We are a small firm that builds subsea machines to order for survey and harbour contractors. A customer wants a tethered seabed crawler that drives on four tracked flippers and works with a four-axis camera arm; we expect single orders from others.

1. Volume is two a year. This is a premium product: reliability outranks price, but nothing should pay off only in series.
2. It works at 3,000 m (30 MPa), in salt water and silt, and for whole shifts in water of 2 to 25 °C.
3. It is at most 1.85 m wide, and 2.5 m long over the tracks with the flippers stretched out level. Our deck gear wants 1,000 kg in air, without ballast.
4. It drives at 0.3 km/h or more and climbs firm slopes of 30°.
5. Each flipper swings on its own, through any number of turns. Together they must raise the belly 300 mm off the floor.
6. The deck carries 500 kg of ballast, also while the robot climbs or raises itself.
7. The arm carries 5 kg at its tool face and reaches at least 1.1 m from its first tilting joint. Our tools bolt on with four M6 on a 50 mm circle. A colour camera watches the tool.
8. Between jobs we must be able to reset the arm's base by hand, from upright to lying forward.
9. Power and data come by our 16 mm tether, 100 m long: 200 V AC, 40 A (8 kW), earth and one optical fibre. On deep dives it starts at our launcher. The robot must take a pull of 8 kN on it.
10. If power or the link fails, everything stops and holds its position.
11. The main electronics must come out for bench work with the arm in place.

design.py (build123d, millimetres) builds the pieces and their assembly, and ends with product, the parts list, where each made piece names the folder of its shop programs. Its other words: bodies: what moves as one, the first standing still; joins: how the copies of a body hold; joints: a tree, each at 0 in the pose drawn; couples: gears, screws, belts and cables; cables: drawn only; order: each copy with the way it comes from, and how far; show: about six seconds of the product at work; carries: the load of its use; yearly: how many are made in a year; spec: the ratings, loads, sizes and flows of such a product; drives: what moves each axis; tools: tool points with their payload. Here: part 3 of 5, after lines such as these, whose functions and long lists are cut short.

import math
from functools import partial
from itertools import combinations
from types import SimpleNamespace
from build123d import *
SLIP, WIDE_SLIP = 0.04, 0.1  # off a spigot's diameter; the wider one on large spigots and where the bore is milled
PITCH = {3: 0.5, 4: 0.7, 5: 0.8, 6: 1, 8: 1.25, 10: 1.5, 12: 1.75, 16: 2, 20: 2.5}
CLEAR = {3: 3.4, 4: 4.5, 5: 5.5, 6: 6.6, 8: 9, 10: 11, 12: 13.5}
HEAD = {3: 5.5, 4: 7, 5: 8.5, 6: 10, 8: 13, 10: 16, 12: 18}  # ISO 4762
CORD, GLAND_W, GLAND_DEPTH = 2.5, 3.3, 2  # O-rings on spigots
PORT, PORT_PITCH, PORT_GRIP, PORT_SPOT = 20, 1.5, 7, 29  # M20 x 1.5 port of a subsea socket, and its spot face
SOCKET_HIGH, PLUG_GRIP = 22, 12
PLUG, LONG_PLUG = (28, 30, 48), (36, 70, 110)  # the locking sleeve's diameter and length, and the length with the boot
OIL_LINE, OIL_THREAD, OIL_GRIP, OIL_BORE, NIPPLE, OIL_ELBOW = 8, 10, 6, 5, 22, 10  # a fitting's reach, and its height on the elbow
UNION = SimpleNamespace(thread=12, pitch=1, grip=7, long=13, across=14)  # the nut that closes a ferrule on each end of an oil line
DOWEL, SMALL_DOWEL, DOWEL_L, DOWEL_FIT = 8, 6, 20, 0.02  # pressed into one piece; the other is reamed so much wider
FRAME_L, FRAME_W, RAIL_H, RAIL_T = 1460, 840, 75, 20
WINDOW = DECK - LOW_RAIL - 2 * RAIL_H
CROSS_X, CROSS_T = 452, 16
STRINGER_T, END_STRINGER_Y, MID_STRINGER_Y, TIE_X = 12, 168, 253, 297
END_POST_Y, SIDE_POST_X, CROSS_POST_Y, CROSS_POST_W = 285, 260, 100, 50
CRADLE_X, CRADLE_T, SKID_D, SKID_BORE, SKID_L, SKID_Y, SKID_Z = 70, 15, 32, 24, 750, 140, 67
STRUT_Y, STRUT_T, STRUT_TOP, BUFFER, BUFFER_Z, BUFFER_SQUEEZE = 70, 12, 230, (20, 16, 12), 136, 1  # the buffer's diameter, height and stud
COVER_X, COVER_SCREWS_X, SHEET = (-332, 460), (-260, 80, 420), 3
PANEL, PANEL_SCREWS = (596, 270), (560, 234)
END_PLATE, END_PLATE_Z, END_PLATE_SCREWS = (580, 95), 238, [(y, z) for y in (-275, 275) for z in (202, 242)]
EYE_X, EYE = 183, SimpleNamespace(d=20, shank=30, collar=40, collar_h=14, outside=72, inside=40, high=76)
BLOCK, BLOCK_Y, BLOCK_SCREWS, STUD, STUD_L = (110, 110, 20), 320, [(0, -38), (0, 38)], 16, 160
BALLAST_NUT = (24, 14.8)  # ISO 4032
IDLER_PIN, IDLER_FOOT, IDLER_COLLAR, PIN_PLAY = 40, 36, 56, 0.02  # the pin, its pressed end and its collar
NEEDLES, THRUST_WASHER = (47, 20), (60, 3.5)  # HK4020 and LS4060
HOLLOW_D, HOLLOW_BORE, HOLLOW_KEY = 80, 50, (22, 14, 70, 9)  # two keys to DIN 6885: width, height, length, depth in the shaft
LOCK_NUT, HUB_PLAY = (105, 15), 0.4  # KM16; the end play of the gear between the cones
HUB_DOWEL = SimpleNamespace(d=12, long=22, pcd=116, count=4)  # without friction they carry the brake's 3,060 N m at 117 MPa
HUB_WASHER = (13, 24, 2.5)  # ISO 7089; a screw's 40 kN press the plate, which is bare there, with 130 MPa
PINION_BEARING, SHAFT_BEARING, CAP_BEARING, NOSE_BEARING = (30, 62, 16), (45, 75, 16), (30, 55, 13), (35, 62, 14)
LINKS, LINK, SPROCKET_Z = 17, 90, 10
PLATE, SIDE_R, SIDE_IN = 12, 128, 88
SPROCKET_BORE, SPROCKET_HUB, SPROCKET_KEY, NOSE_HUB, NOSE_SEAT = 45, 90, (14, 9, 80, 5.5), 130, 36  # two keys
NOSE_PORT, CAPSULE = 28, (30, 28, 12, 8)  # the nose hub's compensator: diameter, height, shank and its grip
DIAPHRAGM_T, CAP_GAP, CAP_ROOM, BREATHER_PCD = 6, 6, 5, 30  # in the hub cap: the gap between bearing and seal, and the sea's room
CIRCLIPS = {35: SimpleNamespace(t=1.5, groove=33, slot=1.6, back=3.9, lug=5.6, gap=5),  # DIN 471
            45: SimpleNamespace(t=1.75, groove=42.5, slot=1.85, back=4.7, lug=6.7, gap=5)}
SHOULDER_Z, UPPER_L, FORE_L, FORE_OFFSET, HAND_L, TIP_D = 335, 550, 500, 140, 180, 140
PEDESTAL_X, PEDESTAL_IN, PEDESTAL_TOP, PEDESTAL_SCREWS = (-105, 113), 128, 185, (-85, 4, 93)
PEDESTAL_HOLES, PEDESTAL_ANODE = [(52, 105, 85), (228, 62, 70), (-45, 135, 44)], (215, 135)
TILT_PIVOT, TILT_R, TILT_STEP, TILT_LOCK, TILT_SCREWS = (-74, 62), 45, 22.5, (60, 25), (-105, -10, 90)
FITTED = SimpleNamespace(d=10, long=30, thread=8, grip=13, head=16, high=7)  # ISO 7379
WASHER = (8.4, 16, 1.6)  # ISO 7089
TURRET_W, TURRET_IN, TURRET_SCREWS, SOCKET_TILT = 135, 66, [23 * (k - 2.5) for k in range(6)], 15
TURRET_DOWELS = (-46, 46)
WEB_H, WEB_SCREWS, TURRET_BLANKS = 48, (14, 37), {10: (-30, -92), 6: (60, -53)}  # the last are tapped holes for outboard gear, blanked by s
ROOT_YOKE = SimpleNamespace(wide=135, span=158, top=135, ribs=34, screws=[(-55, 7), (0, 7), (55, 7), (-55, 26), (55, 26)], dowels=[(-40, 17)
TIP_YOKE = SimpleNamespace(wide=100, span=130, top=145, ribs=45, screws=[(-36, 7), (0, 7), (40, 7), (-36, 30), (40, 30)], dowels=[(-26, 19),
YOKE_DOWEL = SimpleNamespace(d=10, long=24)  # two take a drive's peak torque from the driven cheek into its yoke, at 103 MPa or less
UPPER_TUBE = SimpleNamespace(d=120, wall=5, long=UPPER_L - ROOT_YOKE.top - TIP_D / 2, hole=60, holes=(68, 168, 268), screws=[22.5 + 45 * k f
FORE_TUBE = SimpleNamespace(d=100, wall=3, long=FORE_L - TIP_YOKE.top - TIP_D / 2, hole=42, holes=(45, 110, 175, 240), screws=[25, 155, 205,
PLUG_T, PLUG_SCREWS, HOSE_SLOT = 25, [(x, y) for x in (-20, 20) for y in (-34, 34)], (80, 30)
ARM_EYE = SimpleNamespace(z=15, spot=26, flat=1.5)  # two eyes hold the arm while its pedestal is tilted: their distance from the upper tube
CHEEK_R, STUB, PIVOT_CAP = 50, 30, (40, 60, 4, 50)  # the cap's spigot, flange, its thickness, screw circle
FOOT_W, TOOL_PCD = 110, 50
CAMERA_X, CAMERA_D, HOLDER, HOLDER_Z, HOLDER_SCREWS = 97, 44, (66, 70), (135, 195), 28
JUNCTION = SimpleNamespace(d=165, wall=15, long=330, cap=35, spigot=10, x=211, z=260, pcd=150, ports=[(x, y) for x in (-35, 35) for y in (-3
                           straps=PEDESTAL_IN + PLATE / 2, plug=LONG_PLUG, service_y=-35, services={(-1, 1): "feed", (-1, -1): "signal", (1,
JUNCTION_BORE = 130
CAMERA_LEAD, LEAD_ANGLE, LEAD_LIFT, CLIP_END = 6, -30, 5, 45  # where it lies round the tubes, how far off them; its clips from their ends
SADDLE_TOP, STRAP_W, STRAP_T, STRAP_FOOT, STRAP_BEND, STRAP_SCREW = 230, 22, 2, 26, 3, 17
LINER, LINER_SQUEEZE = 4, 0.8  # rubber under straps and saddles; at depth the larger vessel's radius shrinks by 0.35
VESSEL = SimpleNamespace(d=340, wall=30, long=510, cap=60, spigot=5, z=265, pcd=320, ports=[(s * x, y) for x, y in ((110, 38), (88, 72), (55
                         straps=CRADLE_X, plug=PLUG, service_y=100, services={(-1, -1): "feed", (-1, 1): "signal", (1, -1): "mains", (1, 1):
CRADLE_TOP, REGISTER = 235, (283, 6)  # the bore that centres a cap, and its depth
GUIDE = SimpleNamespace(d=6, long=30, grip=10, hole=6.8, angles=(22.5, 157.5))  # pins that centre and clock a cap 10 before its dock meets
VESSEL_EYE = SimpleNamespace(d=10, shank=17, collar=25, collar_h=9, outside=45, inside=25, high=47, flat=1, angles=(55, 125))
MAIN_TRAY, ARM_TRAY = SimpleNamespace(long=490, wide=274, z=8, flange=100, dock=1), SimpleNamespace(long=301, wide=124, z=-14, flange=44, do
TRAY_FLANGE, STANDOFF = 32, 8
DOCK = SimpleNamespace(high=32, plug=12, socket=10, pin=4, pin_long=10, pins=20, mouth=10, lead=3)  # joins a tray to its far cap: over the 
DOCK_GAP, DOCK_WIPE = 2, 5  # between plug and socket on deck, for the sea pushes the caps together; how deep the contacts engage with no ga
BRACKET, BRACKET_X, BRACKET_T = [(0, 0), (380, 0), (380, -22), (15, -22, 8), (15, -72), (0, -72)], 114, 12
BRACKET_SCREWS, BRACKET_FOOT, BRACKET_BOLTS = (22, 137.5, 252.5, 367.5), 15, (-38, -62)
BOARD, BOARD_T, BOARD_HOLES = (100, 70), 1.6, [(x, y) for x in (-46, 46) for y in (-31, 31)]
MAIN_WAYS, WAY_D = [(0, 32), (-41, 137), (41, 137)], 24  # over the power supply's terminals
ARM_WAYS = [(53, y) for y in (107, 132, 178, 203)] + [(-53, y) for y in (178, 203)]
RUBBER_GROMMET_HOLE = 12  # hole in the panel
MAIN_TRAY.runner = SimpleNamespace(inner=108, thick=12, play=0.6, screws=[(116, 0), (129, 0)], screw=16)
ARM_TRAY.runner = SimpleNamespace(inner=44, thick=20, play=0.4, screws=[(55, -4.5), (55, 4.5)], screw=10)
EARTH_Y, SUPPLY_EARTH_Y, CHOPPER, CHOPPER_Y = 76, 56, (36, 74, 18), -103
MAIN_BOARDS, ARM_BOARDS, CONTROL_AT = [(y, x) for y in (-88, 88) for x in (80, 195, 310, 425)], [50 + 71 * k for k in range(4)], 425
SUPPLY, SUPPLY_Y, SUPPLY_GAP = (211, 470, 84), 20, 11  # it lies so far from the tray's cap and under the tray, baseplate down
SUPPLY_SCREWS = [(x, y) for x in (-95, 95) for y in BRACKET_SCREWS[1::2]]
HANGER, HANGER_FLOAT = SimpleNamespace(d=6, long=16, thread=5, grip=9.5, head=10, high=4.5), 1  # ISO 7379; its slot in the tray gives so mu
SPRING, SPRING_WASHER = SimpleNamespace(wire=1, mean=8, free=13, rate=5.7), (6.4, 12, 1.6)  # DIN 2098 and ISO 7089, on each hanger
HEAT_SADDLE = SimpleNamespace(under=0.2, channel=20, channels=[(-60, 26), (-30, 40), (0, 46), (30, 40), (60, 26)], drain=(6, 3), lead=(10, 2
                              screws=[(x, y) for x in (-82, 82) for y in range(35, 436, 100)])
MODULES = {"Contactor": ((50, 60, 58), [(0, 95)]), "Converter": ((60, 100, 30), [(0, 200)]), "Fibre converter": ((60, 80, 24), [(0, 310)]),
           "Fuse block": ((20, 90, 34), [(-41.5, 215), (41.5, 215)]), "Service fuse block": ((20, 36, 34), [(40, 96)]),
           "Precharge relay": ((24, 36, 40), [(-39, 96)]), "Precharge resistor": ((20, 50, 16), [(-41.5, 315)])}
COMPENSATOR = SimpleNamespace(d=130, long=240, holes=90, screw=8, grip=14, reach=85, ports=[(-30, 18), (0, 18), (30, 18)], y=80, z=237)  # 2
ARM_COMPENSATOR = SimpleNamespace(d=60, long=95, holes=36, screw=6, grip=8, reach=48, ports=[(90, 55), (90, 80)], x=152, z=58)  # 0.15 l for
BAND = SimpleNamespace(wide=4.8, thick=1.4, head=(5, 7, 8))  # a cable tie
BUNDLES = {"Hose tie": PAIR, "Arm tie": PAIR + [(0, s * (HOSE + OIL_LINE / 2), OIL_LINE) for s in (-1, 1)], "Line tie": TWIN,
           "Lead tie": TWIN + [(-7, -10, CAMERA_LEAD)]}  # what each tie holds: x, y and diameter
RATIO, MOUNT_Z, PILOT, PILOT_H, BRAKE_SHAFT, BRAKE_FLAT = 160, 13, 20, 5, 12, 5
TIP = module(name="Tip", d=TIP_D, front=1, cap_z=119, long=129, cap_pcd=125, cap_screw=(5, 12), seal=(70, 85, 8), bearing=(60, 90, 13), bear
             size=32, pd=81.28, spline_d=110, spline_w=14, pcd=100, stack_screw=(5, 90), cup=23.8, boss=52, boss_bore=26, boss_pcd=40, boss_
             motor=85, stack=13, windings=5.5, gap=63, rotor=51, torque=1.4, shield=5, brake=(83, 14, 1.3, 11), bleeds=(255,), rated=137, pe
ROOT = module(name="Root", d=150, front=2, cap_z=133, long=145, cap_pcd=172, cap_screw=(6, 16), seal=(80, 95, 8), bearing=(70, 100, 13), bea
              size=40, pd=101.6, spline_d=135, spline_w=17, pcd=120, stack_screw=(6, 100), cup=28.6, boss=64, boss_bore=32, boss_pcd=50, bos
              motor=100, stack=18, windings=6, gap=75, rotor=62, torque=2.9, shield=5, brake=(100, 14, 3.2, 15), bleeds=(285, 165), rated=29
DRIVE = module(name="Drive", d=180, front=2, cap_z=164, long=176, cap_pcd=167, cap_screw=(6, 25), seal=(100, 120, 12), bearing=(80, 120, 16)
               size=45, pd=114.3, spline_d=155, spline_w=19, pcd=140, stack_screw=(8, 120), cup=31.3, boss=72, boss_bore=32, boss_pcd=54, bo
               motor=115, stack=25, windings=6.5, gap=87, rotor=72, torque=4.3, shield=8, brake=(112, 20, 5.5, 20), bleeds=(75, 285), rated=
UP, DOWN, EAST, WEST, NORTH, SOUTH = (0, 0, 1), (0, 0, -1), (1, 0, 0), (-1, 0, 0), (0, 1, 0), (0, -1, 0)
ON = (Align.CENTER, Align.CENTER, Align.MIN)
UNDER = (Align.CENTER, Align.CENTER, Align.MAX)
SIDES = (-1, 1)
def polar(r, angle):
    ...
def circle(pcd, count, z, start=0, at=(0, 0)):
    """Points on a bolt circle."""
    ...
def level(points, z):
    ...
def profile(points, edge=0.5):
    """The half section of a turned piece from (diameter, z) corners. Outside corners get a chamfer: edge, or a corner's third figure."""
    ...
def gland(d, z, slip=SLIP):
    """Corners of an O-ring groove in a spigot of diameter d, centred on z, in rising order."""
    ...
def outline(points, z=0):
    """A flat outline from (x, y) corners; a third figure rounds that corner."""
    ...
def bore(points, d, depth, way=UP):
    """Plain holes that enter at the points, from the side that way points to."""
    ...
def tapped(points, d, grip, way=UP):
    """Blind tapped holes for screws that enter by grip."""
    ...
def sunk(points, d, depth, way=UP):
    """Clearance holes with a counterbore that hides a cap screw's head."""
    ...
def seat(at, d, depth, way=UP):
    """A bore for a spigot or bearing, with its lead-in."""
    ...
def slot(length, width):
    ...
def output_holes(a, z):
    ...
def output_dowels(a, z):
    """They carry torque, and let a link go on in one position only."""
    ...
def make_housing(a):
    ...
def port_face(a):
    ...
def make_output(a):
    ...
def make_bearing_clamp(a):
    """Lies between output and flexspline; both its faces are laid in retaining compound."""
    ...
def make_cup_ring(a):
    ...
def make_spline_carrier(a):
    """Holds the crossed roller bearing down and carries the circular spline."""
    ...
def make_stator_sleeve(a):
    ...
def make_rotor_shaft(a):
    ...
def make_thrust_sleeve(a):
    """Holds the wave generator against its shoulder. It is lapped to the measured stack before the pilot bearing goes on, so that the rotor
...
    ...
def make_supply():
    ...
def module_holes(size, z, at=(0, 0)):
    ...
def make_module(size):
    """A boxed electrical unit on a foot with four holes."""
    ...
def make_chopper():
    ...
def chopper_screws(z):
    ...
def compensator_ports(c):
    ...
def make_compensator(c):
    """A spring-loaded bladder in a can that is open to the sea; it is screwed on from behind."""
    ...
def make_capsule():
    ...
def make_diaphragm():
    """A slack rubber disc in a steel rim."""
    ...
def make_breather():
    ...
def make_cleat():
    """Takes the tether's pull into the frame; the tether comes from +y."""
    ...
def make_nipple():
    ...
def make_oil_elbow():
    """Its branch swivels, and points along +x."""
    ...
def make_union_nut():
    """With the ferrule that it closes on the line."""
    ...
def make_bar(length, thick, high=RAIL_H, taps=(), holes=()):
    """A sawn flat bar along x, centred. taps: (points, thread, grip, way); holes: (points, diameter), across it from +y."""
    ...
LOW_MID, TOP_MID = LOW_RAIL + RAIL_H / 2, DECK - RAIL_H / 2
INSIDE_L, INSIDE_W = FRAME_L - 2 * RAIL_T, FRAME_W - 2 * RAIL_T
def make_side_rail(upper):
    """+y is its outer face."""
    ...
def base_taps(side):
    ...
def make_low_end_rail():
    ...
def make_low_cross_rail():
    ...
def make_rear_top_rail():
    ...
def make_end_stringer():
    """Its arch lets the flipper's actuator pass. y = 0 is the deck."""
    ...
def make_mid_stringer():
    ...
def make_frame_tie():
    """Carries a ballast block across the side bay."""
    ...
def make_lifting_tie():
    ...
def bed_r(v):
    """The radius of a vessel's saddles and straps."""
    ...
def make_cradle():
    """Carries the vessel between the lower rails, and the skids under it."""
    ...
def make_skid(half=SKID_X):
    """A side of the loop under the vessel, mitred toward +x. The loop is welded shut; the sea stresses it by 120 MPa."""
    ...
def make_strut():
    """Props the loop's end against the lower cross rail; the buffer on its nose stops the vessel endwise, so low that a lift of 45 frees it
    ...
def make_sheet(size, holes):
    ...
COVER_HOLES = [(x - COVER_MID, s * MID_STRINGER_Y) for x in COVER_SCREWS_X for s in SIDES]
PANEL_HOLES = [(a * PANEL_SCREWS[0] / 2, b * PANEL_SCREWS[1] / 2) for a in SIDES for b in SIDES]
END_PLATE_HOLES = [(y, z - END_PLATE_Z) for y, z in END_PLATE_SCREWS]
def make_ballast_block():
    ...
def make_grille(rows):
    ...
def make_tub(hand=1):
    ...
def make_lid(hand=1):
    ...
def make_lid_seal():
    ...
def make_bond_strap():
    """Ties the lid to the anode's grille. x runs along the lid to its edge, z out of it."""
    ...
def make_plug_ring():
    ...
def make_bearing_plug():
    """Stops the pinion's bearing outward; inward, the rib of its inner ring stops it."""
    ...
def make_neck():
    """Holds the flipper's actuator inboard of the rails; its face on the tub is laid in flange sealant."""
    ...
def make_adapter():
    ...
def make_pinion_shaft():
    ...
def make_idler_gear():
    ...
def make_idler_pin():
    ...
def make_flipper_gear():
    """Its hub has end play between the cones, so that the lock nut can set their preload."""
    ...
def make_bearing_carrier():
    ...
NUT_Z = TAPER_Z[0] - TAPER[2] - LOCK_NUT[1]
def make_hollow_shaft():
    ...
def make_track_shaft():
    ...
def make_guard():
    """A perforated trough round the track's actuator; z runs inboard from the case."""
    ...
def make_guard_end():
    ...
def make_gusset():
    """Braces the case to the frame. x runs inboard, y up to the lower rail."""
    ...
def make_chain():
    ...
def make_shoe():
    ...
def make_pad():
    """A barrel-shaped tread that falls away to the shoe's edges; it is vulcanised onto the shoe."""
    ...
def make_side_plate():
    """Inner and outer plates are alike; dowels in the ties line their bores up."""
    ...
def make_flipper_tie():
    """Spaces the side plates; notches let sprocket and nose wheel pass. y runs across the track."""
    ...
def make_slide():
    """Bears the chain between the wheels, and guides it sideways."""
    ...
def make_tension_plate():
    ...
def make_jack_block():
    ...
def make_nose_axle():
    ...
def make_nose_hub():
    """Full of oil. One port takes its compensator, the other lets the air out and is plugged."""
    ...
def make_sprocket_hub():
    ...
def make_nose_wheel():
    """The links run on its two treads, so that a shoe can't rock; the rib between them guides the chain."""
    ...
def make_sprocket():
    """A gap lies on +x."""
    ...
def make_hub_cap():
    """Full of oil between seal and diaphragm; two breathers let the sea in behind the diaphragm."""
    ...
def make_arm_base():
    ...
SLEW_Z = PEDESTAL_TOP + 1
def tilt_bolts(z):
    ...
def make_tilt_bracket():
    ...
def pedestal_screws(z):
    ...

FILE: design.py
def make_pedestal_side(hand=1):
    """Also the saddle of the junction cylinder. z = PLATE is its outer face."""
    reach = round(bed_r(JUNCTION)) + STRAP_FOOT + 1
    with BuildPart() as side:
        with BuildSketch():
            add(outline([(PEDESTAL_X[0], 14, 25), (JUNCTION.x + 70, 14, 10), (JUNCTION.x + reach, 150, 30), (JUNCTION.x + reach, SADDLE_TOP), (JUNCTION.x - reach, SADDLE_TOP), (JUNCTION.x - reach, PEDESTAL_TOP, 8), (PEDESTAL_X[0], PEDESTAL_TOP)]))
            with Locations((JUNCTION.x, JUNCTION.z)):
                Circle(bed_r(JUNCTION), mode=Mode.SUBTRACT)
        extrude(amount=PLATE)
        for x, y, d in PEDESTAL_HOLES:
            bore([(x, y, PLATE)], d, PLATE)
        sunk(pedestal_screws(PLATE), 6, PLATE)
        bore(tilt_bolts(PLATE), FITTED.d, PLATE)
        bore([(*TILT_LOCK, PLATE)], 8, PLATE)
        bore(circle(ARM_COMPENSATOR.holes, 2, PLATE, 0, (ARM_COMPENSATOR.x, ARM_COMPENSATOR.z)), CLEAR[ARM_COMPENSATOR.screw], PLATE)
        bore(anode_holes(PLATE, PEDESTAL_ANODE), 6, PLATE)
        tapped([(JUNCTION.x + s * (bed_r(JUNCTION) + STRAP_SCREW), SADDLE_TOP, PLATE / 2) for s in SIDES], 6, 12, NORTH)
        if hand < 0:
            mirror(about=Plane.YZ, mode=Mode.REPLACE)
    return side.part


def make_pedestal_plate(top):
    """The floor carries the slew actuator; the top steadies its nose."""
    with BuildPart() as plate:
        extrude(outline([(x, s * PEDESTAL_IN) for x, s in zip((*PEDESTAL_X, *PEDESTAL_X[::-1]), (-1, -1, 1, 1))]), amount=PLATE, dir=UP)
        if top:
            seat((0, 0, 0), ROOT.spigot, PLATE, DOWN)
        else:
            seat((0, 0, PLATE), STUB, PLATE)
            bore(circle(ROOT.cap_pcd, 6, PLATE), CLEAR[6], PLATE)
        for s in SIDES:
            tapped([(x, s * PEDESTAL_IN, PLATE / 2) for x in PEDESTAL_SCREWS], 6, 14.5, (0, s, 0))
    return plate.part


def output_face(a, thick):
    """Pilot, screw and dowel holes of a plate that lies with z = 0 on an actuator's output."""
    seat((0, 0, 0), PILOT, thick, DOWN)
    bore(output_holes(a, thick), CLEAR[a.out[2]], thick)
    bore(output_dowels(a, thick), SMALL_DOWEL + DOWEL_FIT, thick)


def make_turret_base():
    with BuildPart() as base:
        Box(TURRET_W, 2 * TURRET_IN, PLATE, align=ON)
        output_face(ROOT, PLATE)
        for s in SIDES:
            tapped([(x, s * TURRET_IN, PLATE / 2) for x in TURRET_SCREWS], 6, 13, (0, s, 0))
        bore([(x, TURRET_IN, PLATE / 2) for x in TURRET_DOWELS], SMALL_DOWEL, DOWEL_L - PLATE, NORTH)
    return base.part


TURRET_H, WEB_X = SHOULDER_Z - SLEW_Z, (TURRET_W - PLATE) / 2


def turret_screws():
    """Through a cheek, into the base and the two webs."""
    return [(x, PLATE / 2 - TURRET_H, PLATE) for x in TURRET_SCREWS] + [(s * WEB_X, PLATE + y - TURRET_H, PLATE) for s in SIDES for y in WEB_SCREWS]


def make_turret_web():
    """Two box the cheeks in, in front of the shoulder and behind it. x runs across, y up."""
    with BuildPart() as web:
        Box(2 * TURRET_IN, WEB_H, PLATE, align=(Align.CENTER, Align.MIN, Align.MIN))
        for s in SIDES:
            tapped([(s * TURRET_IN, y, PLATE / 2) for y in WEB_SCREWS], 6, 13, (s, 0, 0))
    return web.part


def make_turret_cheek(rear):
    """The shoulder axis is its origin; z = PLATE is its outer face."""
    with BuildPart() as cheek:
        with BuildSketch():
            Circle(ROOT.flange / 2 + 2 if rear else ROOT.d / 2 + 2)
            Rectangle(TURRET_W, TURRET_H, align=(Align.CENTER, Align.MAX))
            fillet([v for v in vertices() if -TURRET_H + 1 < v.Y < -1], 15)
        extrude(amount=PLATE)
        seat((0, 0, 0), STUB if rear else ROOT.spigot, PLATE, DOWN)
        if rear:
            sunk(circle(ROOT.cap_pcd, 6, PLATE, -SOCKET_TILT), 6, PLATE)
            bore([(x, PLATE / 2 - TURRET_H, PLATE) for x in TURRET_DOWELS], SMALL_DOWEL + DOWEL_FIT, PLATE)  # with the screws they take the shoulder's torque
        else:
            for d, at in TURRET_BLANKS.items():
                bore([(*at, PLATE)], d, PLATE)
        bore(turret_screws(), CLEAR[6], PLATE)
    return cheek.part


def tangent(x, y, r, side):
    """Where a line from (x, y) touches the circle r about the origin."""
    return polar(r, math.degrees(math.atan2(y, x) + side * math.acos(r / math.hypot(x, y))))


CHEEKS = {  # actuator, radius at the axis, corners anticlockwise, lightening holes, yoke and where its top stands
    "Shoulder": (ROOT, CHEEK_R + 5, [(ROOT_YOKE.wide / 2, 70), (ROOT_YOKE.wide / 2, ROOT_YOKE.top), (-ROOT_YOKE.wide / 2, ROOT_YOKE.top), (-ROOT_YOKE.wide / 2, 70)], [(0, 74, 60)], ROOT_YOKE, (0, ROOT_YOKE.top)),
    "Elbow": (TIP, CHEEK_R, [(FORE_OFFSET + 50, 90), (FORE_OFFSET + 50, TIP_YOKE.top), (FORE_OFFSET - 50, TIP_YOKE.top)], [(63, 48, 55), (FORE_OFFSET - 6, 90, 40)], TIP_YOKE, (FORE_OFFSET, TIP_YOKE.top)),
    "Wrist": (TIP, CHEEK_R, [(CHEEK_R, HAND_L), (-CHEEK_R, HAND_L)], [(0, 85, 50)], TIP_YOKE, (0, HAND_L)),
}


def yoke_screws(joint, z):
    *_, yoke, (x0, top) = CHEEKS[joint]
    return [(x0 + x, top - down, z) for x, down in yoke.screws]


def yoke_dowels(joint, z):
    *_, yoke, (x0, top) = CHEEKS[joint]
    return [(x0 + x, top - down, z) for x, down in yoke.dowels]


def make_cheek(joint, driven):
    """x toward the link's back, y along it. The driven cheek lies on the output; the other takes the pivot cap."""
    a, r, corners, holes, *_ = CHEEKS[joint]
    first, last = tangent(*corners[0], r, -1), tangent(*corners[-1], r, 1)
    with BuildPart() as cheek:
        with BuildSketch():
            with BuildLine():
                Polyline(first, *corners, last)
                ThreePointArc(last, polar(r, 250), first)
            make_face()
        extrude(amount=PLATE)
        for x, y, d in holes:
            bore([(x, y, PLATE)], d, PLATE)
        bore(yoke_screws(joint, PLATE), CLEAR[6], PLATE)
        if driven:
            output_face(a, PLATE)
            bore(yoke_dowels(joint, PLATE), YOKE_DOWEL.d + DOWEL_FIT, PLATE)
        else:
            seat((0, 0, 0), PIVOT_CAP[0], PLATE, DOWN)
            bore(circle(PIVOT_CAP[3], 4, PLATE, 45), 5, PLATE)
    return cheek.part


def make_pivot_cap():
    spigot, flange, thick, pcd = PIVOT_CAP
    with BuildPart() as cap:
        revolve(profile([(0, 0.5), (STUB + 0.1, 0.5), (STUB + 0.1, -PLATE), (spigot - SLIP, -PLATE), (spigot - SLIP, 0), (flange + 2, 0), (flange + 2, thick), (0, thick)]), Axis.Z)
        bore(circle(pcd, 4, thick, 45), CLEAR[5], thick)
    return cap.part


def make_yoke(yoke, tool=False):
    """Joins two cheeks and carries the next tube, or the tool, on z = 0."""
    half, rib = yoke.span / 2, yoke.ribs - PLATE
    leg = [(half, 0), (half, -yoke.ribs), (half - 18, -yoke.ribs), (half - 18, -PLATE, rib - 4)]
    with BuildPart() as bridge:
        with BuildSketch(Plane.YZ):
            add(outline(leg + [(-p[0], *p[1:]) for p in leg[::-1]]))
        extrude(amount=yoke.wide / 2, both=True)
        for s in SIDES:
            tapped([(x, s * half, -down) for x, down in yoke.screws], 6, 8, (0, s, 0))
        bore([(x, -half, -down) for x, down in yoke.dowels], YOKE_DOWEL.d, YOKE_DOWEL.long - PLATE, SOUTH)
        if tool:
            bore(circle(TOOL_PCD, 4, 0, 45), 6, yoke.ribs)  # tool face, 4 x M6 on a 50 circle
            tapped([(yoke.wide / 2, s * HOLDER_SCREWS, -PLATE / 2) for s in SIDES], 6, 10, EAST)
        else:
            bore(level(PLUG_SCREWS, 0), 6, yoke.ribs)
            extrude(slot(*HOSE_SLOT).rotate(Axis.Z, 90), amount=yoke.ribs, dir=DOWN, mode=Mode.SUBTRACT)
    return bridge.part


def radial(tube, d, z):
    return [((*polar(d / 2, angle), z), (*polar(1, angle), 0)) for angle in tube.screws]


def make_tube_plug(tube):
    d = tube.d - 2 * tube.wall - 0.3
    with BuildPart() as plug:
        revolve(profile([(0, 0), (d, 0), (d, PLUG_T), (0, PLUG_T)], 1), Axis.Z)
        extrude(slot(*HOSE_SLOT).rotate(Axis.Z, 90), amount=PLUG_T, dir=UP, mode=Mode.SUBTRACT)
        bore(level(PLUG_SCREWS, PLUG_T), CLEAR[6], PLUG_T)
        for point, way in radial(tube, d, PLUG_T / 2):
            tapped([point], 6, 9, way)
        if tube is UPPER_TUBE:  # threads for the lifting eyes, through to the slot; both plugs are alike
            for s in SIDES:
                bore([(0, s * d / 2, ARM_EYE.z)], VESSEL_EYE.d, 20, (0, s, 0))
    return plug.part


def make_arm_tube(tube):
    with BuildPart() as link:
        Cylinder(tube.d / 2, tube.long, align=ON)
        bore([(0, 0, tube.long)], tube.d - 2 * tube.wall, tube.long)
        bore([(tube.d / 2, 0, z) for z in tube.holes], tube.hole, tube.d, EAST)
        for point, way in radial(tube, tube.d, PLUG_T / 2) + radial(tube, tube.d, tube.long - PLUG_T / 2):
            bore([point], CLEAR[6], tube.wall + 1, way)
        if tube is UPPER_TUBE:
            for s in SIDES:
                eye = (0, s * tube.d / 2, tube.long - ARM_EYE.z)
                bore([eye], ARM_EYE.spot, ARM_EYE.flat, (0, s, 0))
                bore([eye], CLEAR[VESSEL_EYE.d], tube.wall + 1, (0, s, 0))
    return link.part


HOLDER_TOP = CAMERA_X + HOLDER[0] / 2


def make_camera_holder():
    foot, (rear, front) = TIP_YOKE.wide / 2, HOLDER_Z
    with BuildPart() as holder:
        with BuildSketch(Plane.XZ):
            add(outline([(foot, rear + 8), (foot, HAND_L + 2), (HOLDER_TOP - HOLDER[0], HAND_L + 2, 7), (HOLDER_TOP - HOLDER[0], front), (HOLDER_TOP, front, 4), (HOLDER_TOP, rear, 4), (HOLDER_TOP - HOLDER[0], rear)]))
        extrude(amount=HOLDER[1] / 2, both=True)
        bore([(CAMERA_X, 0, front)], CAMERA_D, front - rear)
        bore([(HOLDER_TOP, s * HOLDER_SCREWS, HAND_L - PLATE / 2) for s in SIDES], CLEAR[6], HOLDER_TOP - foot, EAST)
        bore([(HOLDER_TOP, 0, (rear + front) / 2)], 5, HOLDER[0] / 2, EAST)
    return holder.part


# ---------------------------------------------------------------- Pressure vessels and what they hold


def make_vessel_tube(v):
    """Dry inside, at one atmosphere. At 30 MPa the larger one's wall bears 160 MPa and its caps 220; its O-rings are 90 Shore."""
    screw, count, grip = vessel_screws(v)
    with BuildPart() as tube:
        if v is JUNCTION:
            end = [(v.d, v.long / 2), (v.d - 2 * v.wall, v.long / 2, 1), (v.d - 2 * v.wall, v.long / 2 - 14), (JUNCTION_BORE, v.long / 2 - 14)]
            revolve(profile(end + [(p[0], -p[1], *p[2:]) for p in end[::-1]]), Axis.Z)
        else:
            Cylinder(v.d / 2, v.long)
            Cylinder(v.d / 2 - v.wall, v.long, mode=Mode.SUBTRACT)
            for s in SIDES:
                seat((0, 0, s * v.long / 2), *REGISTER, (0, 0, s))
        for s in SIDES:
            tapped(circle(v.pcd, count, s * v.long / 2), screw, grip, (0, 0, s))
            bore(guide_pins(v, s * v.long / 2), GUIDE.d, GUIDE.grip, (0, 0, s))
    return tube.part


def guide_pins(v, z):
    return [(*polar(v.pcd / 2, angle), z) for angle in GUIDE.angles]


def vessel_eyes():
    """Their seats on a cap's rim, and their directions."""
    return [((*polar(VESSEL.d / 2 - VESSEL_EYE.flat, angle), VESSEL.cap / 2), (*polar(1, angle), 0)) for angle in VESSEL_EYE.angles]


def vessel_screws(v):
    """Thread, count and grip; the sea holds the caps shut."""
    return (8, 8, 20) if v is VESSEL else (5, 4, 10)


def tray_screws(tray, z):
    return [(s * (tray.flange / 2 - 8), tray.z + TRAY_FLANGE - 8, z) for s in SIDES]


def dock_y(tray):
    """The height of the dock's middle over the vessel's axis."""
    return tray.z + SHEET * (tray.dock < 0) + tray.dock * (STANDOFF + DOCK.high / 2)


def dock_screws(tray, z):
    return [(x, dock_y(tray), z) for x, *_ in tray_screws(tray, z)]


def dock_place(v, tray):
    """Where on its tray the dock's standoffs begin, at its mating face."""
    return Pos(0, v.long - 2 * v.spigot - DOCK.socket - DOCK_GAP, SHEET * (tray.dock < 0)) * Rot(0, 90 - 90 * tray.dock, 0)


def bracket_bolts(z):
    return [(s * BRACKET_X, MAIN_TRAY.z + y, z) for s in SIDES for y in BRACKET_BOLTS]


VESSEL_SEAL = VESSEL.d - 2 * VESSEL.wall + 10


def make_vessel_cap(v, tray):
    inside, (screw, count, _) = v.d - 2 * v.wall, vessel_screws(v)
    deep, ports = v.spigot, level(v.ports + [v.valve], v.cap)
    with BuildPart() as cap:
        if v is JUNCTION:
            revolve(profile([(0, -deep), (inside - SLIP, -deep, 1), *gland(inside, -deep / 2), (inside - SLIP, 0), (v.d, 0), (v.d, v.cap, 2), (0, v.cap)]), Axis.Z)
        else:
            Cylinder(v.d / 2, v.cap, align=ON)
            Cylinder(REGISTER[0] / 2 - 0.3, deep, align=UNDER)
            with BuildSketch():  # groove for the face seal
                Circle(VESSEL_SEAL / 2 + 6.8)
                Circle(VESSEL_SEAL / 2, mode=Mode.SUBTRACT)
            extrude(amount=4, mode=Mode.SUBTRACT)
            for point, way in vessel_eyes():
                with Locations(Plane(point, x_dir=UP, z_dir=way)):
                    Box(v.cap, 2 * VESSEL_EYE.collar, 2 * VESSEL_EYE.flat, align=ON, mode=Mode.SUBTRACT)
                tapped([point], VESSEL_EYE.d, VESSEL_EYE.shank, way)
        bore(circle(v.pcd, count, v.cap), CLEAR[screw], v.cap)
        bore(guide_pins(v, 0), GUIDE.hole, GUIDE.long - GUIDE.grip + 2, DOWN)
        bore(ports, PORT, 12)
        bore(ports, PORT - PORT_PITCH, v.cap + deep)
        tapped(tray_screws(tray, -deep) + (chopper_screws(-deep) if v is VESSEL else dock_screws(tray, -deep)), 5, 9, DOWN)
        if v is VESSEL:  # earth studs, brackets and anode
            tapped([(0, y, -deep) for y in (EARTH_Y, SUPPLY_EARTH_Y)] + bracket_bolts(-deep), 6, 10, DOWN)
            tapped([(0, LOW_MID - v.z, v.cap)] + anode_holes(v.cap, v.anode), 6, 10)
        else:
            tapped([(*v.anode, v.cap)], 6, 10.5)
    return cap.part


def board_places(tray):
    """Where the boards lie on a tray: across, along, turned by."""
    return [(x, y, 90) for x, y in MAIN_BOARDS] + [(0, CONTROL_AT, 90)] if tray is MAIN_TRAY else [(0, y, 0) for y in ARM_BOARDS]


def board_holes(tray, z):
    return [tuple((Pos(x, y, z) * Rot(0, 0, turn) * Pos(*hole)).position) for x, y, turn in board_places(tray) for hole in BOARD_HOLES]


def standoff_holes(tray, z):
    return board_holes(tray, z) + [hole for size, places in MODULES.values() for at in places for hole in module_holes(size, z, at) if tray is MAIN_TRAY]


BRACKET_HOLES = [(s * BRACKET_X, y) for y in BRACKET_SCREWS for s in SIDES]


def runner_y(tray):
    return tray.long - tray.runner.thick / 2 - 2


def runner_holes(tray):
    return [(s * x, runner_y(tray) + along, SHEET) for x, along in tray.runner.screws for s in SIDES]


def make_runner(tray):
    """Slides in the vessel's bore, whose axis is z."""
    size, inside = tray.runner, VESSEL.d - 2 * VESSEL.wall if tray is MAIN_TRAY else JUNCTION_BORE
    with BuildPart() as runner:
        with BuildSketch():
            Circle(inside / 2 - size.play)
            with Locations((size.inner, tray.z)):
                Rectangle(40, 88, align=(Align.MIN, Align.MAX), mode=Mode.INTERSECT)
        extrude(amount=size.thick)
        tapped([(x, tray.z, size.thick / 2 + along) for x, along in size.screws], 4, size.screw - SHEET, NORTH)
    return runner.part


BACK_R = VESSEL.d / 2 - VESSEL.wall - HEAT_SADDLE.under
BACK_AXIS = SUPPLY[2] + SUPPLY_GAP - MAIN_TRAY.z - HEAT_SADDLE.under  # over the heat saddle's flat face


def make_heat_saddle():
    """Leads the power supply's heat into the vessel's wall: the baseplate lies on z = 0 in thermal paste, and the back lies dry in the bore."""
    size, (wide, long, _), keel = HEAT_SADDLE, SUPPLY, BACK_AXIS - BACK_R
    with BuildPart() as saddle:
        with Locations(Plane((0, long - size.lead[0], BACK_AXIS), x_dir=UP, z_dir=NORTH)):
            Cylinder(BACK_R, long - size.lead[0], align=UNDER)
            Cone(BACK_R, BACK_R - size.lead[1], size.lead[0], align=ON)
        Box(wide, long, BACK_R, align=(Align.CENTER, Align.MIN, Align.MAX), mode=Mode.INTERSECT)
        with BuildSketch(Plane.XZ):
            for x, depth in size.channels:
                with Locations((x, 0)):
                    Rectangle(size.channel, 2 * depth)
            with Locations((0, keel)):  # lets water through to the leak probe
                Rectangle(size.drain[0], 2 * size.drain[1])
        extrude(amount=-long, mode=Mode.SUBTRACT)
        bore(level(size.screws, 0), CLEAR[5], size.seat)
        bore(level(size.screws, -size.seat), HEAD[5] + 1.5, -keel)
    return saddle.part


def make_tray_bracket():
    """Two back the main tray against the heat saddle's springs, and carry tray and power supply while they are out of the vessel. x runs along the tray."""
    with BuildPart() as bracket:
        extrude(outline(BRACKET), amount=BRACKET_T, dir=UP)
        tapped([(x, 0, BRACKET_T / 2) for x in BRACKET_SCREWS], 4, 9, NORTH)
        bore([(0, y, BRACKET_T / 2) for y in BRACKET_BOLTS], CLEAR[6], BRACKET_FOOT, WEST)
    return bracket.part


def make_tray(tray):
    """Screwed to one cap by its flange at y = 0; its far end stands on two runners, and the main tray also lies on two brackets."""
    half, tab, dock = tray.wide / 2, tray.flange / 2, dock_place(VESSEL if tray is MAIN_TRAY else JUNCTION, tray).position.Y
    with BuildPart() as sheet:
        extrude(outline([(-half, 12, 4), (half, 12, 4), (half, tray.long, 4), (-half, tray.long, 4)]), amount=SHEET, dir=UP)
        with BuildSketch(Plane.YZ):
            add(outline([(12, 0), (12, SHEET), (SHEET, SHEET, 4), (SHEET, TRAY_FLANGE), (0, TRAY_FLANGE), (0, 0, 4 + SHEET)]))
        extrude(amount=tab, both=True)
        bore([(x, 0, y - tray.z) for x, y, _ in tray_screws(tray, 0)], CLEAR[5], SHEET, SOUTH)
        bore(standoff_holes(tray, SHEET) + [(x, dock + y, z) for x, y, z in dock_ears(tray, SHEET)], 4.2, SHEET)
        bore(runner_holes(tray), CLEAR[4], SHEET)
        if tray is MAIN_TRAY:
            bore(level(MAIN_WAYS, SHEET), WAY_D, SHEET)
            bore(level(BRACKET_HOLES, SHEET), CLEAR[4], SHEET)
            with BuildSketch():
                with Locations(*SUPPLY_SCREWS):
                    SlotCenterToCenter(2 * HANGER_FLOAT, CLEAR[HANGER.d])
            extrude(amount=SHEET, mode=Mode.SUBTRACT)
        else:
            bore(level(ARM_WAYS, SHEET), RUBBER_GROMMET_HOLE, SHEET)
            with Locations(*[(math.copysign(half, x), y) for x, y in ARM_WAYS]):  # open to the edge, so that a lead goes in with its plugs and grommet on
                Box(2 * (half - abs(ARM_WAYS[0][0])), RUBBER_GROMMET_HOLE - 1, SHEET, align=ON, mode=Mode.SUBTRACT)
    return sheet.part


def make_board():
    with BuildPart() as board:
        with BuildSketch():
            RectangleRounded(*BOARD, 2)
        extrude(amount=BOARD_T)
        bore(level(BOARD_HOLES, BOARD_T), 3.2, BOARD_T)
    return board.part


STRAP_LEG = VESSEL.z - CRADLE_TOP - 1  # its feet stop short of the saddle, so that it squeezes


def make_strap(v):
    """Two screws draw it down on its vessel, whose axis is z."""
    r, foot = bed_r(v), -STRAP_LEG
    with BuildPart() as strap:
        with BuildSketch():
            with BuildLine():
                for radius, y in ((r, foot), (r + STRAP_T, foot + STRAP_T)):
                    CenterArc((0, 0), radius, 0, 180)
                    for s in SIDES:
                        FilletPolyline((s * radius, 0), (s * radius, y), (s * (r + STRAP_FOOT), y), radius=STRAP_BEND + r + STRAP_T - radius)
                for s in SIDES:
                    Line((s * (r + STRAP_FOOT), foot), (s * (r + STRAP_FOOT), foot + STRAP_T))
            make_face()
        extrude(amount=STRAP_W / 2, both=True)
        bore([(s * (r + STRAP_SCREW), foot + STRAP_T, 0) for s in SIDES], CLEAR[6], STRAP_T, NORTH)
    return strap.part


# ---------------------------------------------------------------- Parts list

ALU, SHEET_ALU, STEEL, STAINLESS, GEAR_STEEL, ACETAL = "aluminium 6061-T6", "aluminium 5052-H32", "structural steel S355", "stainless steel 316", "case-hardening steel 16MnCr5", "acetal (POM)"
HARD_ALU = "aluminium 7075-T6"
YELLOW, BLACK, SLATE, SILVER, BRIGHT = "#f2d21c paint", "#17181b paint", "#3a404c paint", "aluminium", "stainless steel"
PIECES, SHAPES, PLACES = {}, {}, {}


def made(name, material, finish, function, *sizes, **words):
    PIECES[name], SHAPES[name] = {"folder": name.lower().replace(" ", "_"), "material": material, "finish": finish, **words}, partial(function, *sizes)
    return name


def bought(name, what, finish, function, *sizes, **words):
    PIECES[name], SHAPES[name] = {"bought": what, "finish": finish, **words}, partial(function, *sizes)
    return name


def thread(male, d, pitch, z0, z1, x=0, y=0):
    return {"male": male, "d": d, "pitch": pitch, "from": [x, y, z0], "to": [x, y, z1]}


def union_thread(tip, way):
    return {"male": True, "d": UNION.thread, "pitch": UNION.pitch, "from": list(tip), "to": list(Vector(tip) - Vector(way) * (UNION.grip + 2))}


def cap_screw(d, length):
    return bought(f"Cap screw M{d}x{length}", f"ISO4762 M{d}x{length}", BRIGHT, make_cap_screw, d, length), length


def button_screw(d, length):
    return bought(f"Button screw M{d}x{length}", f"ISO7380 M{d}x{length}", BRIGHT, make_button_screw, d, length), length


def set_screw(d, length):
    return bought(f"Set screw M{d}x{length}", f"ISO4026 M{d}x{length}", BRIGHT, make_set_screw, d, length), length


def taper_plug(size):
    return bought(f"Taper plug M{size.d}x{size.pitch}", f"socket pipe plug with taper thread, DIN 906 M{size.d} x {size.pitch}, stainless", BRIGHT, make_set_screw, size.d, size.long, material=STAINLESS,
                  threads=[thread(True, size.d, size.pitch, 0, -size.long)]), size.long


def bearing(name, what, size, grams):
    return [bought(f"{name} {ring} ring", what, "steel", make_bearing_ring, size, outer, material="bearing steel", grams=round(grams * (0.35 + 0.3 * outer))) for outer, ring in enumerate(("inner", "outer"))]


def lip_seal(inside, outside, wide):
    return bought(f"Lip seal {inside}x{outside}", f"rotary shaft seal {inside} x {outside} x {wide}, NBR", "black rubber", make_ring, inside - 0.2, outside, wide, material="rubber NBR")


def cassette_seal(inside, outside, wide):
    what = f"cassette seal {inside} x {outside} x {wide}, NBR, with dirt lips and its own hardened stainless sleeve"
    return bought(f"Cassette seal {inside}x{outside}", what, "black rubber", make_ring, inside - 0.2, outside, wide, material="rubber NBR")


CONTACTS = {"": "3 x 25 A and 15 signal contacts", "mains": "3 x 50 A 600 V", "feed": "2 x 25 A 300 V", "signal": "12 signal contacts", "fibre": "one single-mode fibre"}


def bulkhead(kind=""):
    threads = [thread(True, PORT, PORT_PITCH, 0, -PORT_GRIP), thread(True, PORT, PORT_PITCH, SOCKET_HIGH, SOCKET_HIGH - PLUG_GRIP)]
    what = f"subsea bulkhead socket M20 x 1.5, keyed, {CONTACTS[kind]}, 60 MPa"
    return bought(f"{kind} socket".strip().capitalize(), what, BRIGHT, make_socket, material=STAINLESS, grams=70, threads=threads), PORT_GRIP


def cable_plug(kind, size):
    name, what = " ".join(f"{'long' * (size is LONG_PLUG)} {kind} plug".split()), f"subsea cable plug, keyed, {CONTACTS[kind]}, locking sleeve {size[0]} x {size[1]}"
    return bought(name.capitalize(), what, "#c8281e plastic", make_plug, size, material=ACETAL, grams=size[2] + 10, threads=[thread(False, PORT, PORT_PITCH, 0, PLUG_GRIP)]), PLUG_GRIP


def service(v, end, x, y):
    """The kind of socket at a vessel's port."""
    return v.services[end, math.copysign(1, x)] if y == v.service_y else ""


def o_ring(spigot):
    inside = spigot - 2 * GLAND_DEPTH
    return bought(f"O ring {inside}x{CORD}", f"ORING {inside}x{CORD}", "black rubber", make_o_ring, inside, material="rubber NBR")


def key(size):
    return bought("Key {}x{}x{}".format(*size), "parallel key DIN 6885 A {} x {} x {}".format(*size), "steel", make_key, size, material=STAINLESS if size is SPROCKET_KEY else "steel C45")


made("Top side rail", STEEL, YELLOW, make_side_rail, True)
made("Low side rail", STEEL, YELLOW, make_side_rail, False)
made("Front top rail", STEEL, YELLOW, make_bar, FRAME_W, RAIL_T, RAIL_H, base_taps(-1))
made("Rear top rail", STEEL, YELLOW, make_rear_top_rail)
made("Low end rail", STEEL, YELLOW, make_low_end_rail)
made("Front cross rail", STEEL, YELLOW, make_bar, INSIDE_W, CROSS_T, RAIL_H, base_taps(1))
made("Rear cross rail", STEEL, YELLOW, make_bar, INSIDE_W, CROSS_T)
made("Low cross rail", STEEL, YELLOW, make_low_cross_rail)
made("Post", STEEL, YELLOW, make_bar, WINDOW, RAIL_T)
made("Cross post", STEEL, YELLOW, make_bar, WINDOW, CROSS_T, CROSS_POST_W)
made("End stringer", STEEL, YELLOW, make_end_stringer)
made("Mid stringer", STEEL, YELLOW, make_mid_stringer)
made("Frame tie", STEEL, YELLOW, make_frame_tie)
made("Lifting tie", STEEL, YELLOW, make_lifting_tie)
made("Cradle", STEEL, YELLOW, make_cradle)
made("Skid", STEEL, YELLOW, make_skid)
made("Skid end", STEEL, YELLOW, make_skid, SKID_Y)
made("Strut", STEEL, YELLOW, make_strut)
bought("Buffer", "rubber stop buffer 20 x 16, stainless stud M6 x 12", "black rubber", make_buffer, material="rubber CR", grams=12, threads=[thread(True, 6, PITCH[6], 0, -BUFFER[2])])
made("Deck cover", SHEET_ALU, YELLOW, make_sheet, (COVER_X[1] - COVER_X[0], 2 * MID_STRINGER_Y + 24), COVER_HOLES)
made("Side panel", SHEET_ALU, YELLOW, make_sheet, PANEL, PANEL_HOLES)
made("End plate", SHEET_ALU, "white paint", make_sheet, END_PLATE, END_PLATE_HOLES)
made("Ballast block", ALU, SILVER, make_ballast_block)
bought("Ballast stud", f"ROD M{STUD}x{STUD_L}", BRIGHT, make_pin, STUD, -STUD_L, 0)
bought("Ballast nut", f"ISO4032 M{STUD}", BRIGHT, make_nut, STUD, *BALLAST_NUT)
bought("Eye bolt", "swivel eye bolt M20, 2,000 kg in any direction, duplex stainless", BRIGHT, make_eye_bolt, EYE, material=STAINLESS, grams=500, threads=[thread(True, EYE.d, PITCH[EYE.d], 0, -EYE.shank)])
for name, c, litres, grams in (("Compensator", COMPENSATOR, 2, 2900), ("Arm compensator", ARM_COMPENSATOR, 0.15, 280)):
    taps = [thread(False, c.screw, PITCH[c.screw], 0, c.grip + 1.5, x) for x, *_ in circle(c.holes, 2, 0)]
    bought(name, f"oil compensator {litres} l, 0.5 bar over the sea, with fill valve and level rod", "dark grey plastic", make_compensator, c, material=ACETAL, grams=grams,
           threads=taps + [union_thread(*port) for port in compensator_ports(c)])
bought("Cleat", "strength termination for a 16 mm aramid tether, 10 kN, with bend restrictor", "black plastic", make_cleat, material=STAINLESS, grams=950)

for name, function, end in (("Oil nipple", make_nipple, union_thread((0, 0, NIPPLE), UP)), ("Oil elbow", make_oil_elbow, union_thread((NIPPLE, 0, OIL_ELBOW), EAST))):
    bought(name, f"{name.lower()} M10, compression fitting for an 8 mm line, stainless", BRIGHT, function, material=STAINLESS, threads=[thread(True, OIL_THREAD, PITCH[OIL_THREAD], 0, -OIL_GRIP), end])
bought("Union nut", "union nut M12 x 1 with ferrule and support sleeve for an 8 mm line, stainless", BRIGHT, make_union_nut, material=STAINLESS, threads=[thread(False, UNION.thread, UNION.pitch, 0, UNION.grip)])
for name, length in zip(BUNDLES, (160, 200, 120, 140)):
    bought(name, f"cable tie {BAND.wide} x {length}, weatherproof", "black plastic", make_cable_tie, BUNDLES[name], material="PA6", grams=1, flexible=True)
bought("Anode", "zinc anode 125 x 30 x 14, bolt-on", "zinc", make_anode, material="zinc")
bought("Button anode", "zinc anode 30 x 12, bolt-on", "zinc", make_button_anode, material="zinc")

for hand, side in ((1, "Left"), (-1, "Right")):
    made(f"{side} tub", ALU, BLACK, make_tub, hand)
    made(f"{side} lid", ALU, BLACK, make_lid, hand)
    made(f"{side} pedestal side", ALU, BLACK, make_pedestal_side, hand)
bought("Lid seal", "O-ring of 3 mm NBR cord, vulcanised endless", "black rubber", make_lid_seal, material="rubber NBR")
bought("Dowel", f"ISO2338 {DOWEL}x{DOWEL_L}", BRIGHT, make_pin, DOWEL, 0, DOWEL_L)
bought("Small dowel", f"ISO2338 {SMALL_DOWEL}x{DOWEL_L}", BRIGHT, make_pin, SMALL_DOWEL, 0, DOWEL_L)
for name, size in (("Hub dowel", HUB_DOWEL), ("Yoke dowel", YOKE_DOWEL), ("Guide pin", GUIDE)):
    bought(name, f"ISO2338 {size.d}x{size.long}", BRIGHT, make_pin, size.d, 0, size.long)
made("Long grille", SHEET_ALU, "#2a2b2f paint", make_grille, 6)
made("Short grille", SHEET_ALU, "#2a2b2f paint", make_grille, 3)
made("Bond strap", STAINLESS, BRIGHT, make_bond_strap)
made("Plug ring", STAINLESS, BRIGHT, make_plug_ring)
made("Bearing plug", ALU, BLACK, make_bearing_plug)
made("Neck", ALU, SILVER, make_neck)
made("Adapter", ALU, SILVER, make_adapter)
made("Pinion shaft", GEAR_STEEL, "steel", make_pinion_shaft)
made("Idler gear", GEAR_STEEL, "steel", make_idler_gear)
made("Idler pin", GEAR_STEEL, "steel", make_idler_pin)
made("Flipper gear", GEAR_STEEL, "steel", make_flipper_gear)
bought("Idler bearing", "drawn cup needle bearing HK4020, 40 x 47 x 20", "steel", make_ring, IDLER_PIN + 0.04, *NEEDLES, material="bearing steel", grams=62)
bought("Thrust washer", "hardened thrust washer LS4060, 40 x 60 x 3.5", "steel", make_ring, IDLER_PIN + 0.1, *THRUST_WASHER, material="bearing steel")
made("Bearing carrier", ALU, BLACK, make_bearing_carrier)
made("Hollow shaft", STAINLESS, BRIGHT, make_hollow_shaft, threads=[thread(True, HOLLOW_D, 2, NUT_Z - 1, NUT_Z + LOCK_NUT[1] + 1)])
made("Track shaft", STAINLESS, BRIGHT, make_track_shaft)
MAIN_BEARING = [bought(f"Main bearing {ring}", "tapered roller bearing 32016, 80 x 125 x 29", "steel", make_taper_ring, outer, material="bearing steel", grams=grams) for outer, ring, grams in ((False, "cone", 880), (True, "cup", 390))]
bought("Lock nut", "bearing lock nut KM16, M80 x 2, self-locking", "steel", make_lock_nut, material="steel C45", threads=[thread(False, HOLLOW_D, 2, 0, LOCK_NUT[1])])
made("Guard", SHEET_ALU, SILVER, make_guard)
made("Guard end", SHEET_ALU, SILVER, make_guard_end)
made("Gusset", ALU, BLACK, make_gusset)
bought("Shim", "slotted shim 20 x 20 for M6, stainless, 1 to 3 thick to suit", BRIGHT, make_shim, material=STAINLESS)
bought("Clinch nut", "CLINCH M6", BRIGHT, make_clinch_nut)

bought("Track chain", f"sealed track chain, pitch {LINK}, {LINKS} links with shoe lugs", "blackened steel", make_chain, material="alloy steel 42CrMo4")
made("Shoe", STEEL, BLACK, make_shoe)
made("Pad", "rubber NR", "#2b2927 rubber", make_pad)
SHOE_BOLT = bought("Shoe bolt", "ISO4017 M8x16", BRIGHT, make_hex_bolt, 8, 16), 16
made("Side plate", ALU, BLACK, make_side_plate)
made("Flipper tie", ALU, BLACK, make_flipper_tie)
made("Slide", ACETAL, "black plastic", make_slide)
bought("Limiter", "flanged compression limiter for M6, 9 x 18, stainless", BRIGHT, make_limiter, material=STAINLESS)
made("Tension plate", ALU, SILVER, make_tension_plate)
made("Jack block", STAINLESS, BRIGHT, make_jack_block)
made("Nose axle", STAINLESS, BRIGHT, make_nose_axle)
for name, d, grams in (("Circlip", NOSE_BEARING[0], 4), ("Shaft circlip", SPROCKET_BORE, 7)):
    size = CIRCLIPS[d]
    bought(name, f"shaft circlip DIN 471 {d} x {size.t}, groove {size.groove} x {size.slot}, stainless", BRIGHT, make_circlip, size, material="stainless spring steel 301", grams=grams, flexible=True)
bought("Nose compensator", "screw-in diaphragm oil compensator M10, 10 ml", BRIGHT, make_capsule, material=STAINLESS, grams=70, threads=[thread(True, OIL_THREAD, PITCH[OIL_THREAD], 0, -CAPSULE[2])])
bought("Diaphragm", "compensating diaphragm 55 x 6 in a steel rim, NBR, 3 ml", "black rubber", make_diaphragm, material="rubber NBR", grams=18)
bought("Breather", "vented screw plug M6 x 5 with a socket head and a filter, stainless", BRIGHT, make_breather, material=STAINLESS, threads=[thread(True, 6, PITCH[6], 0, -CAP_ROOM)])
made("Nose hub", ALU, BLACK, make_nose_hub)
made("Nose wheel", ALU, "black anodised aluminium", make_nose_wheel)
made("Sprocket hub", STAINLESS, BRIGHT, make_sprocket_hub)
made("Sprocket", STEEL, BLACK, make_sprocket)
made("Hub cap", ALU, BLACK, make_hub_cap)

made("Arm base", ALU, BLACK, make_arm_base)
made("Tilt bracket", ALU, BLACK, make_tilt_bracket)
bought("Fitted bolt", "shoulder screw 10 x 30, M8, ISO 7379, stainless A4-80", BRIGHT, make_fitted_bolt, FITTED, material=STAINLESS, threads=[thread(True, FITTED.thread, PITCH[FITTED.thread], -FITTED.long, -FITTED.long - FITTED.grip)])
bought("Washer M8", "ISO7089 M8", BRIGHT, make_ring, *WASHER)
bought("Washer M12", "ISO7089 M12", BRIGHT, make_ring, *HUB_WASHER)
bought("Nut M8", "ISO4032 M8", BRIGHT, make_nut, 8, 13, 6.8)
made("Pedestal floor", ALU, BLACK, make_pedestal_plate, False)
made("Pedestal top", ALU, BLACK, make_pedestal_plate, True)
made("Turret base", ALU, BLACK, make_turret_base)
made("Turret web", ALU, BLACK, make_turret_web)
made("Turret nose cheek", ALU, BLACK, make_turret_cheek, False)
made("Turret flange cheek", ALU, BLACK, make_turret_cheek, True)
for joint in CHEEKS:
    made(f"{joint} driven cheek", ALU, BLACK if joint == "Shoulder" else SLATE, make_cheek, joint, True)
    made(f"{joint} idle cheek", ALU, BLACK if joint == "Shoulder" else SLATE, make_cheek, joint, False)
made("Pivot cap", ACETAL, "black plastic", make_pivot_cap)
made("Shoulder yoke", ALU, BLACK, make_yoke, ROOT_YOKE)
made("Elbow yoke", ALU, BLACK, make_yoke, TIP_YOKE)
made("Wrist yoke", ALU, BLACK, make_yoke, TIP_YOKE, True)
for link, tube in (("Upper arm", UPPER_TUBE), ("Forearm", FORE_TUBE)):
    made(f"{link} tube", ALU, YELLOW, make_arm_tube, tube)
    made(f"{link} plug", ALU, SILVER, make_tube_plug, tube)
    bought(f"{link} clip", f"bond-on cable clip for {CAMERA_LEAD} mm, saddle for a {tube.d} tube", "black plastic", make_cable_clip, tube, material="PA6", grams=1)
made("Camera holder", ALU, "white paint", make_camera_holder)
bought("Camera", "subsea colour camera 24 V 3 W, 30 MPa, with moulded lead", "black plastic", make_camera, material=ALU, grams=420)

for name, vessel, tray in (("Vessel", VESSEL, MAIN_TRAY), ("Junction", JUNCTION, ARM_TRAY)):
    made(f"{name} tube", HARD_ALU, SILVER, make_vessel_tube, vessel)
    made(f"{name} cap", HARD_ALU, SILVER, make_vessel_cap, vessel, tray, threads=[thread(False, PORT, PORT_PITCH, vessel.cap, vessel.cap - 12, x, y) for x, y in vessel.ports + [vessel.valve]])
    made(f"{name} tray", SHEET_ALU, SILVER, make_tray, tray)
    made(f"{name} strap", STAINLESS, BRIGHT, make_strap, vessel)
    bought(f"{name} liner", f"EPDM strip {STRAP_W} x {LINER}, 60 Shore, endless, {vessel.d} inside", "black rubber", make_ring, vessel.d, vessel.d + 2 * LINER, STRAP_W, material="rubber EPDM")
    bought(f"{name} dock plug", f"blind-mate mixed-contact plug with guide funnels, floating sideways by 2.5, contact wipe {DOCK_WIPE}, {tray.flange} wide, 25 A", "black plastic", make_dock_plug, tray, material="PBT-GF30 V0")
    bought(f"{name} dock socket", f"blind-mate mixed-contact socket with guide pins, {tray.flange} wide, 25 A", "black plastic", make_dock_socket, tray, material="PBT-GF30 V0")
bought("Relief valve", "subsea relief valve M20 x 1.5, opens outward at 0.5 bar, with vacuum test port, 60 MPa", BRIGHT, make_relief_valve, material=STAINLESS, grams=55, threads=[thread(True, PORT, PORT_PITCH, 0, -PORT_GRIP)])
made("Tray bracket", ALU, SILVER, make_tray_bracket)
bought("Vessel seal", f"ORING {VESSEL_SEAL}x5", "black rubber", make_o_ring, VESSEL_SEAL, 5, material="rubber NBR")
made("Runner", ACETAL, "white plastic", make_runner, MAIN_TRAY)
made("Junction runner", ACETAL, "white plastic", make_runner, ARM_TRAY)
bought("Vessel eye", "lifting eye bolt M10, 230 kg, stainless", BRIGHT, make_eye_bolt, VESSEL_EYE, material=STAINLESS, grams=110, threads=[thread(True, VESSEL_EYE.d, PITCH[VESSEL_EYE.d], 0, -VESSEL_EYE.shank)])
bought("Arm eye", "swivel eye bolt M10, 300 kg in any direction, stainless", BRIGHT, make_eye_bolt, VESSEL_EYE, material=STAINLESS, grams=110, threads=[thread(True, VESSEL_EYE.d, PITCH[VESSEL_EYE.d], 0, -VESSEL_EYE.shank)])
bought("Grommet", "rubber grommet for a 12 mm hole, 12 x 8, 3 mm panel", "black rubber", make_rubber_grommet_grommet, material="rubber", grams=1, flexible=True)
bought("Toothed washer", "toothed lock washer DIN 6798 A 6.4, stainless", BRIGHT, make_toothed_washer, material=STAINLESS)
bought("Earth lug", "crimp ring lug for an M6 earth stud, 6 mm2", "tin", make_ring_lug, material="copper", grams=2)
bought("Standoff", f"STANDOFF M3x{STANDOFF}", BRIGHT, make_standoff)
made("Servo board", "FR4", "green", make_board)
made("Control board", "FR4", "green", make_board)
bought("Power supply", "baseplate-cooled power supply, 200 V AC to 48 V 105 A, 5 kW, baseplate to 85 C, with input fuse, thermal cut-out and stirring fans", SILVER, make_supply, material=SHEET_ALU, grams=10000,
       threads=[thread(False, HANGER.thread, PITCH[HANGER.thread], 0, -HANGER.grip - 1.5, x, y - SUPPLY_Y) for x, y in SUPPLY_SCREWS] + [thread(False, 5, PITCH[5], -SUPPLY[2], 9.5 - SUPPLY[2], x, y) for x, y in HEAT_SADDLE.screws])
bought("Contactor", "DC contactor 48 V 150 A with a mirror contact, coil 24 V 4 W", "black plastic", make_module, MODULES["Contactor"][0], material="PBT-GF30 V0", grams=430)
bought("Chopper", "brake chopper with its resistor, 56 V, 500 W for 10 s", SILVER, make_chopper, material=ALU, grams=130)
bought("Converter", "DC converter 48 V to 24 V 12.5 A, 300 W, fused", SILVER, make_module, MODULES["Converter"][0], material=SHEET_ALU, grams=350)
bought("Fibre converter", "fibre multiplexer for RS-422 and video, with a stop contact, 24 V 8 W", "dark grey paint", make_module, MODULES["Fibre converter"][0], material=SHEET_ALU, grams=220)
bought("Fuse block", "fuse block, 100 A in, five ways with blade fuses 20 A 58 V, with return bar", "black plastic", make_module, MODULES["Fuse block"][0], material="PBT-GF30 V0", grams=110)
bought("Service fuse block", "fuse block, 100 A in, two ways with blade fuses 10 A 58 V, with return bar", "black plastic", make_module, MODULES["Service fuse block"][0], material="PBT-GF30 V0", grams=50)
bought("Precharge relay", "pre-charge relay 20 A 400 V DC, coil 24 V 1.2 W", "black plastic", make_module, MODULES["Precharge relay"][0], material="PBT-GF30 V0", grams=50)
bought("Precharge resistor", "wirewound resistor 4.7 ohm 50 W in an aluminium case, for pulses of 250 J", SILVER, make_module, MODULES["Precharge resistor"][0], material=ALU, grams=35)
bought("Lead plug", "keyed wire-to-wire plug pair, 16 ways, for oil", "white plastic", make_lead_plug, material="PBT-GF30 V0", grams=2)

for a in (TIP, ROOT, DRIVE):
    port = {"male": False, "d": PORT, "pitch": PORT_PITCH, "from": [port_face(a), 0, a.port_z], "to": [a.spline_d / 2, 0, a.port_z]}
    made(f"{a.name} housing", ALU, SILVER, make_housing, a, threads=[port])
    made(f"{a.name} output", STAINLESS, BRIGHT, make_output, a)
    made(f"{a.name} bearing clamp", "steel C45", "steel", make_bearing_clamp, a)
    made(f"{a.name} cup ring", "steel C45", "steel", make_cup_ring, a)
    made(f"{a.name} spline carrier", ALU, SILVER, make_spline_carrier, a)
    made(f"{a.name} stator sleeve", ALU, SILVER, make_stator_sleeve, a)
    made(f"{a.name} rotor shaft", "steel C45", "steel", make_rotor_shaft, a)
    made(f"{a.name} thrust sleeve", "steel C45", "steel", make_thrust_sleeve, a)
    made(f"{a.name} end shield", ALU, SILVER, make_end_shield, a)
    made(f"{a.name} rear cap", ALU, SILVER, make_rear_cap, a)
    reducer = f"strain wave reducer, cup component set {a.size}, {RATIO} to 1"
    motor = f"frameless torque motor {a.motor} x {a.stack}, bore {a.rotor}, 48 V, {a.torque} N m, Hall sensors"
    brake = "slim spring-applied brake for oil, {} x {}, {} N m, coil 48 V {} W".format(*a.brake)
    motor_encoder = f"multi-turn absolute magnetic encoder {a.brake[0]}, 17 bit, BiSS-C"
    ring_encoder = f"absolute inductive ring encoder, bore {a.bearing[0] + 6}, 19 bit, BiSS-C"
    bought(f"{a.name} circular spline", reducer, "grey steel", make_circular_spline, a, material="cast iron", grams=a.grams[0])
    bought(f"{a.name} flexspline", reducer, "bright steel", make_flexspline, a, material="alloy steel", grams=a.grams[1])
    bought(f"{a.name} wave generator", reducer, "bright steel", make_wave_generator, a, material="bearing steel", grams=a.grams[2])
    bought(f"{a.name} stator", motor, "copper", make_stator, a, material="laminated steel and copper", grams=a.grams[3])
    bought(f"{a.name} rotor", motor, "nickel", make_ring, a.rotor, a.gap - 1.2, a.stack, material="steel ring with magnets", grams=a.grams[4])
    bought(f"{a.name} brake body", brake, "zinc steel", make_brake_body, a, material="mild steel S235", grams=a.grams[6])
    bought(f"{a.name} brake disc", brake, "blackened steel", make_brake_disc, a, material="steel with linings", grams=a.grams[6] // 8)
    bought(f"{a.name} encoder reader", motor_encoder, "green plastic", make_encoder_reader, a, material="FR4", grams=30)
    bought(f"{a.name} encoder magnet", motor_encoder, "blackened steel", make_encoder_magnet, material="steel", grams=15)
    bought(f"{a.name} output reader", ring_encoder, "green plastic", make_ring, a.bearing[0] + 12, a.bearing[1] - 10 - WIDE_SLIP, 4, material="FR4", grams=15)
    bought(f"{a.name} output scale", ring_encoder, "copper", make_ring, a.bearing[0] + 6, a.bearing[0] + 11, 4, material="FR4", grams=8)

made("Heat saddle", ALU, SILVER, make_heat_saddle)
bought("Hanger screw", f"shoulder screw {HANGER.d} x {HANGER.long}, M{HANGER.thread}, ISO 7379, stainless A4-80", BRIGHT, make_fitted_bolt, HANGER, material=STAINLESS,
       threads=[thread(True, HANGER.thread, PITCH[HANGER.thread], -HANGER.long, -HANGER.long - HANGER.grip)])
bought("Saddle spring", f"compression spring DIN 2098, wire {SPRING.wire}, mean diameter {SPRING.mean}, {SPRING.free} mm free, {SPRING.rate} N/mm, ends ground", "zinc steel", make_ring,
       SPRING.mean - SPRING.wire, SPRING.mean + SPRING.wire, SUPPLY_GAP - SPRING_WASHER[2], material="spring steel", grams=1)
bought("Washer M6", "ISO7089 M6", BRIGHT, make_ring, *SPRING_WASHER)


# ---------------------------------------------------------------- Assembly

BODIES, JOINS, JOINTS, COUPLES, DRIVES, CABLES = {"hull": []}, [], [], [], [], []
HERE = Location()
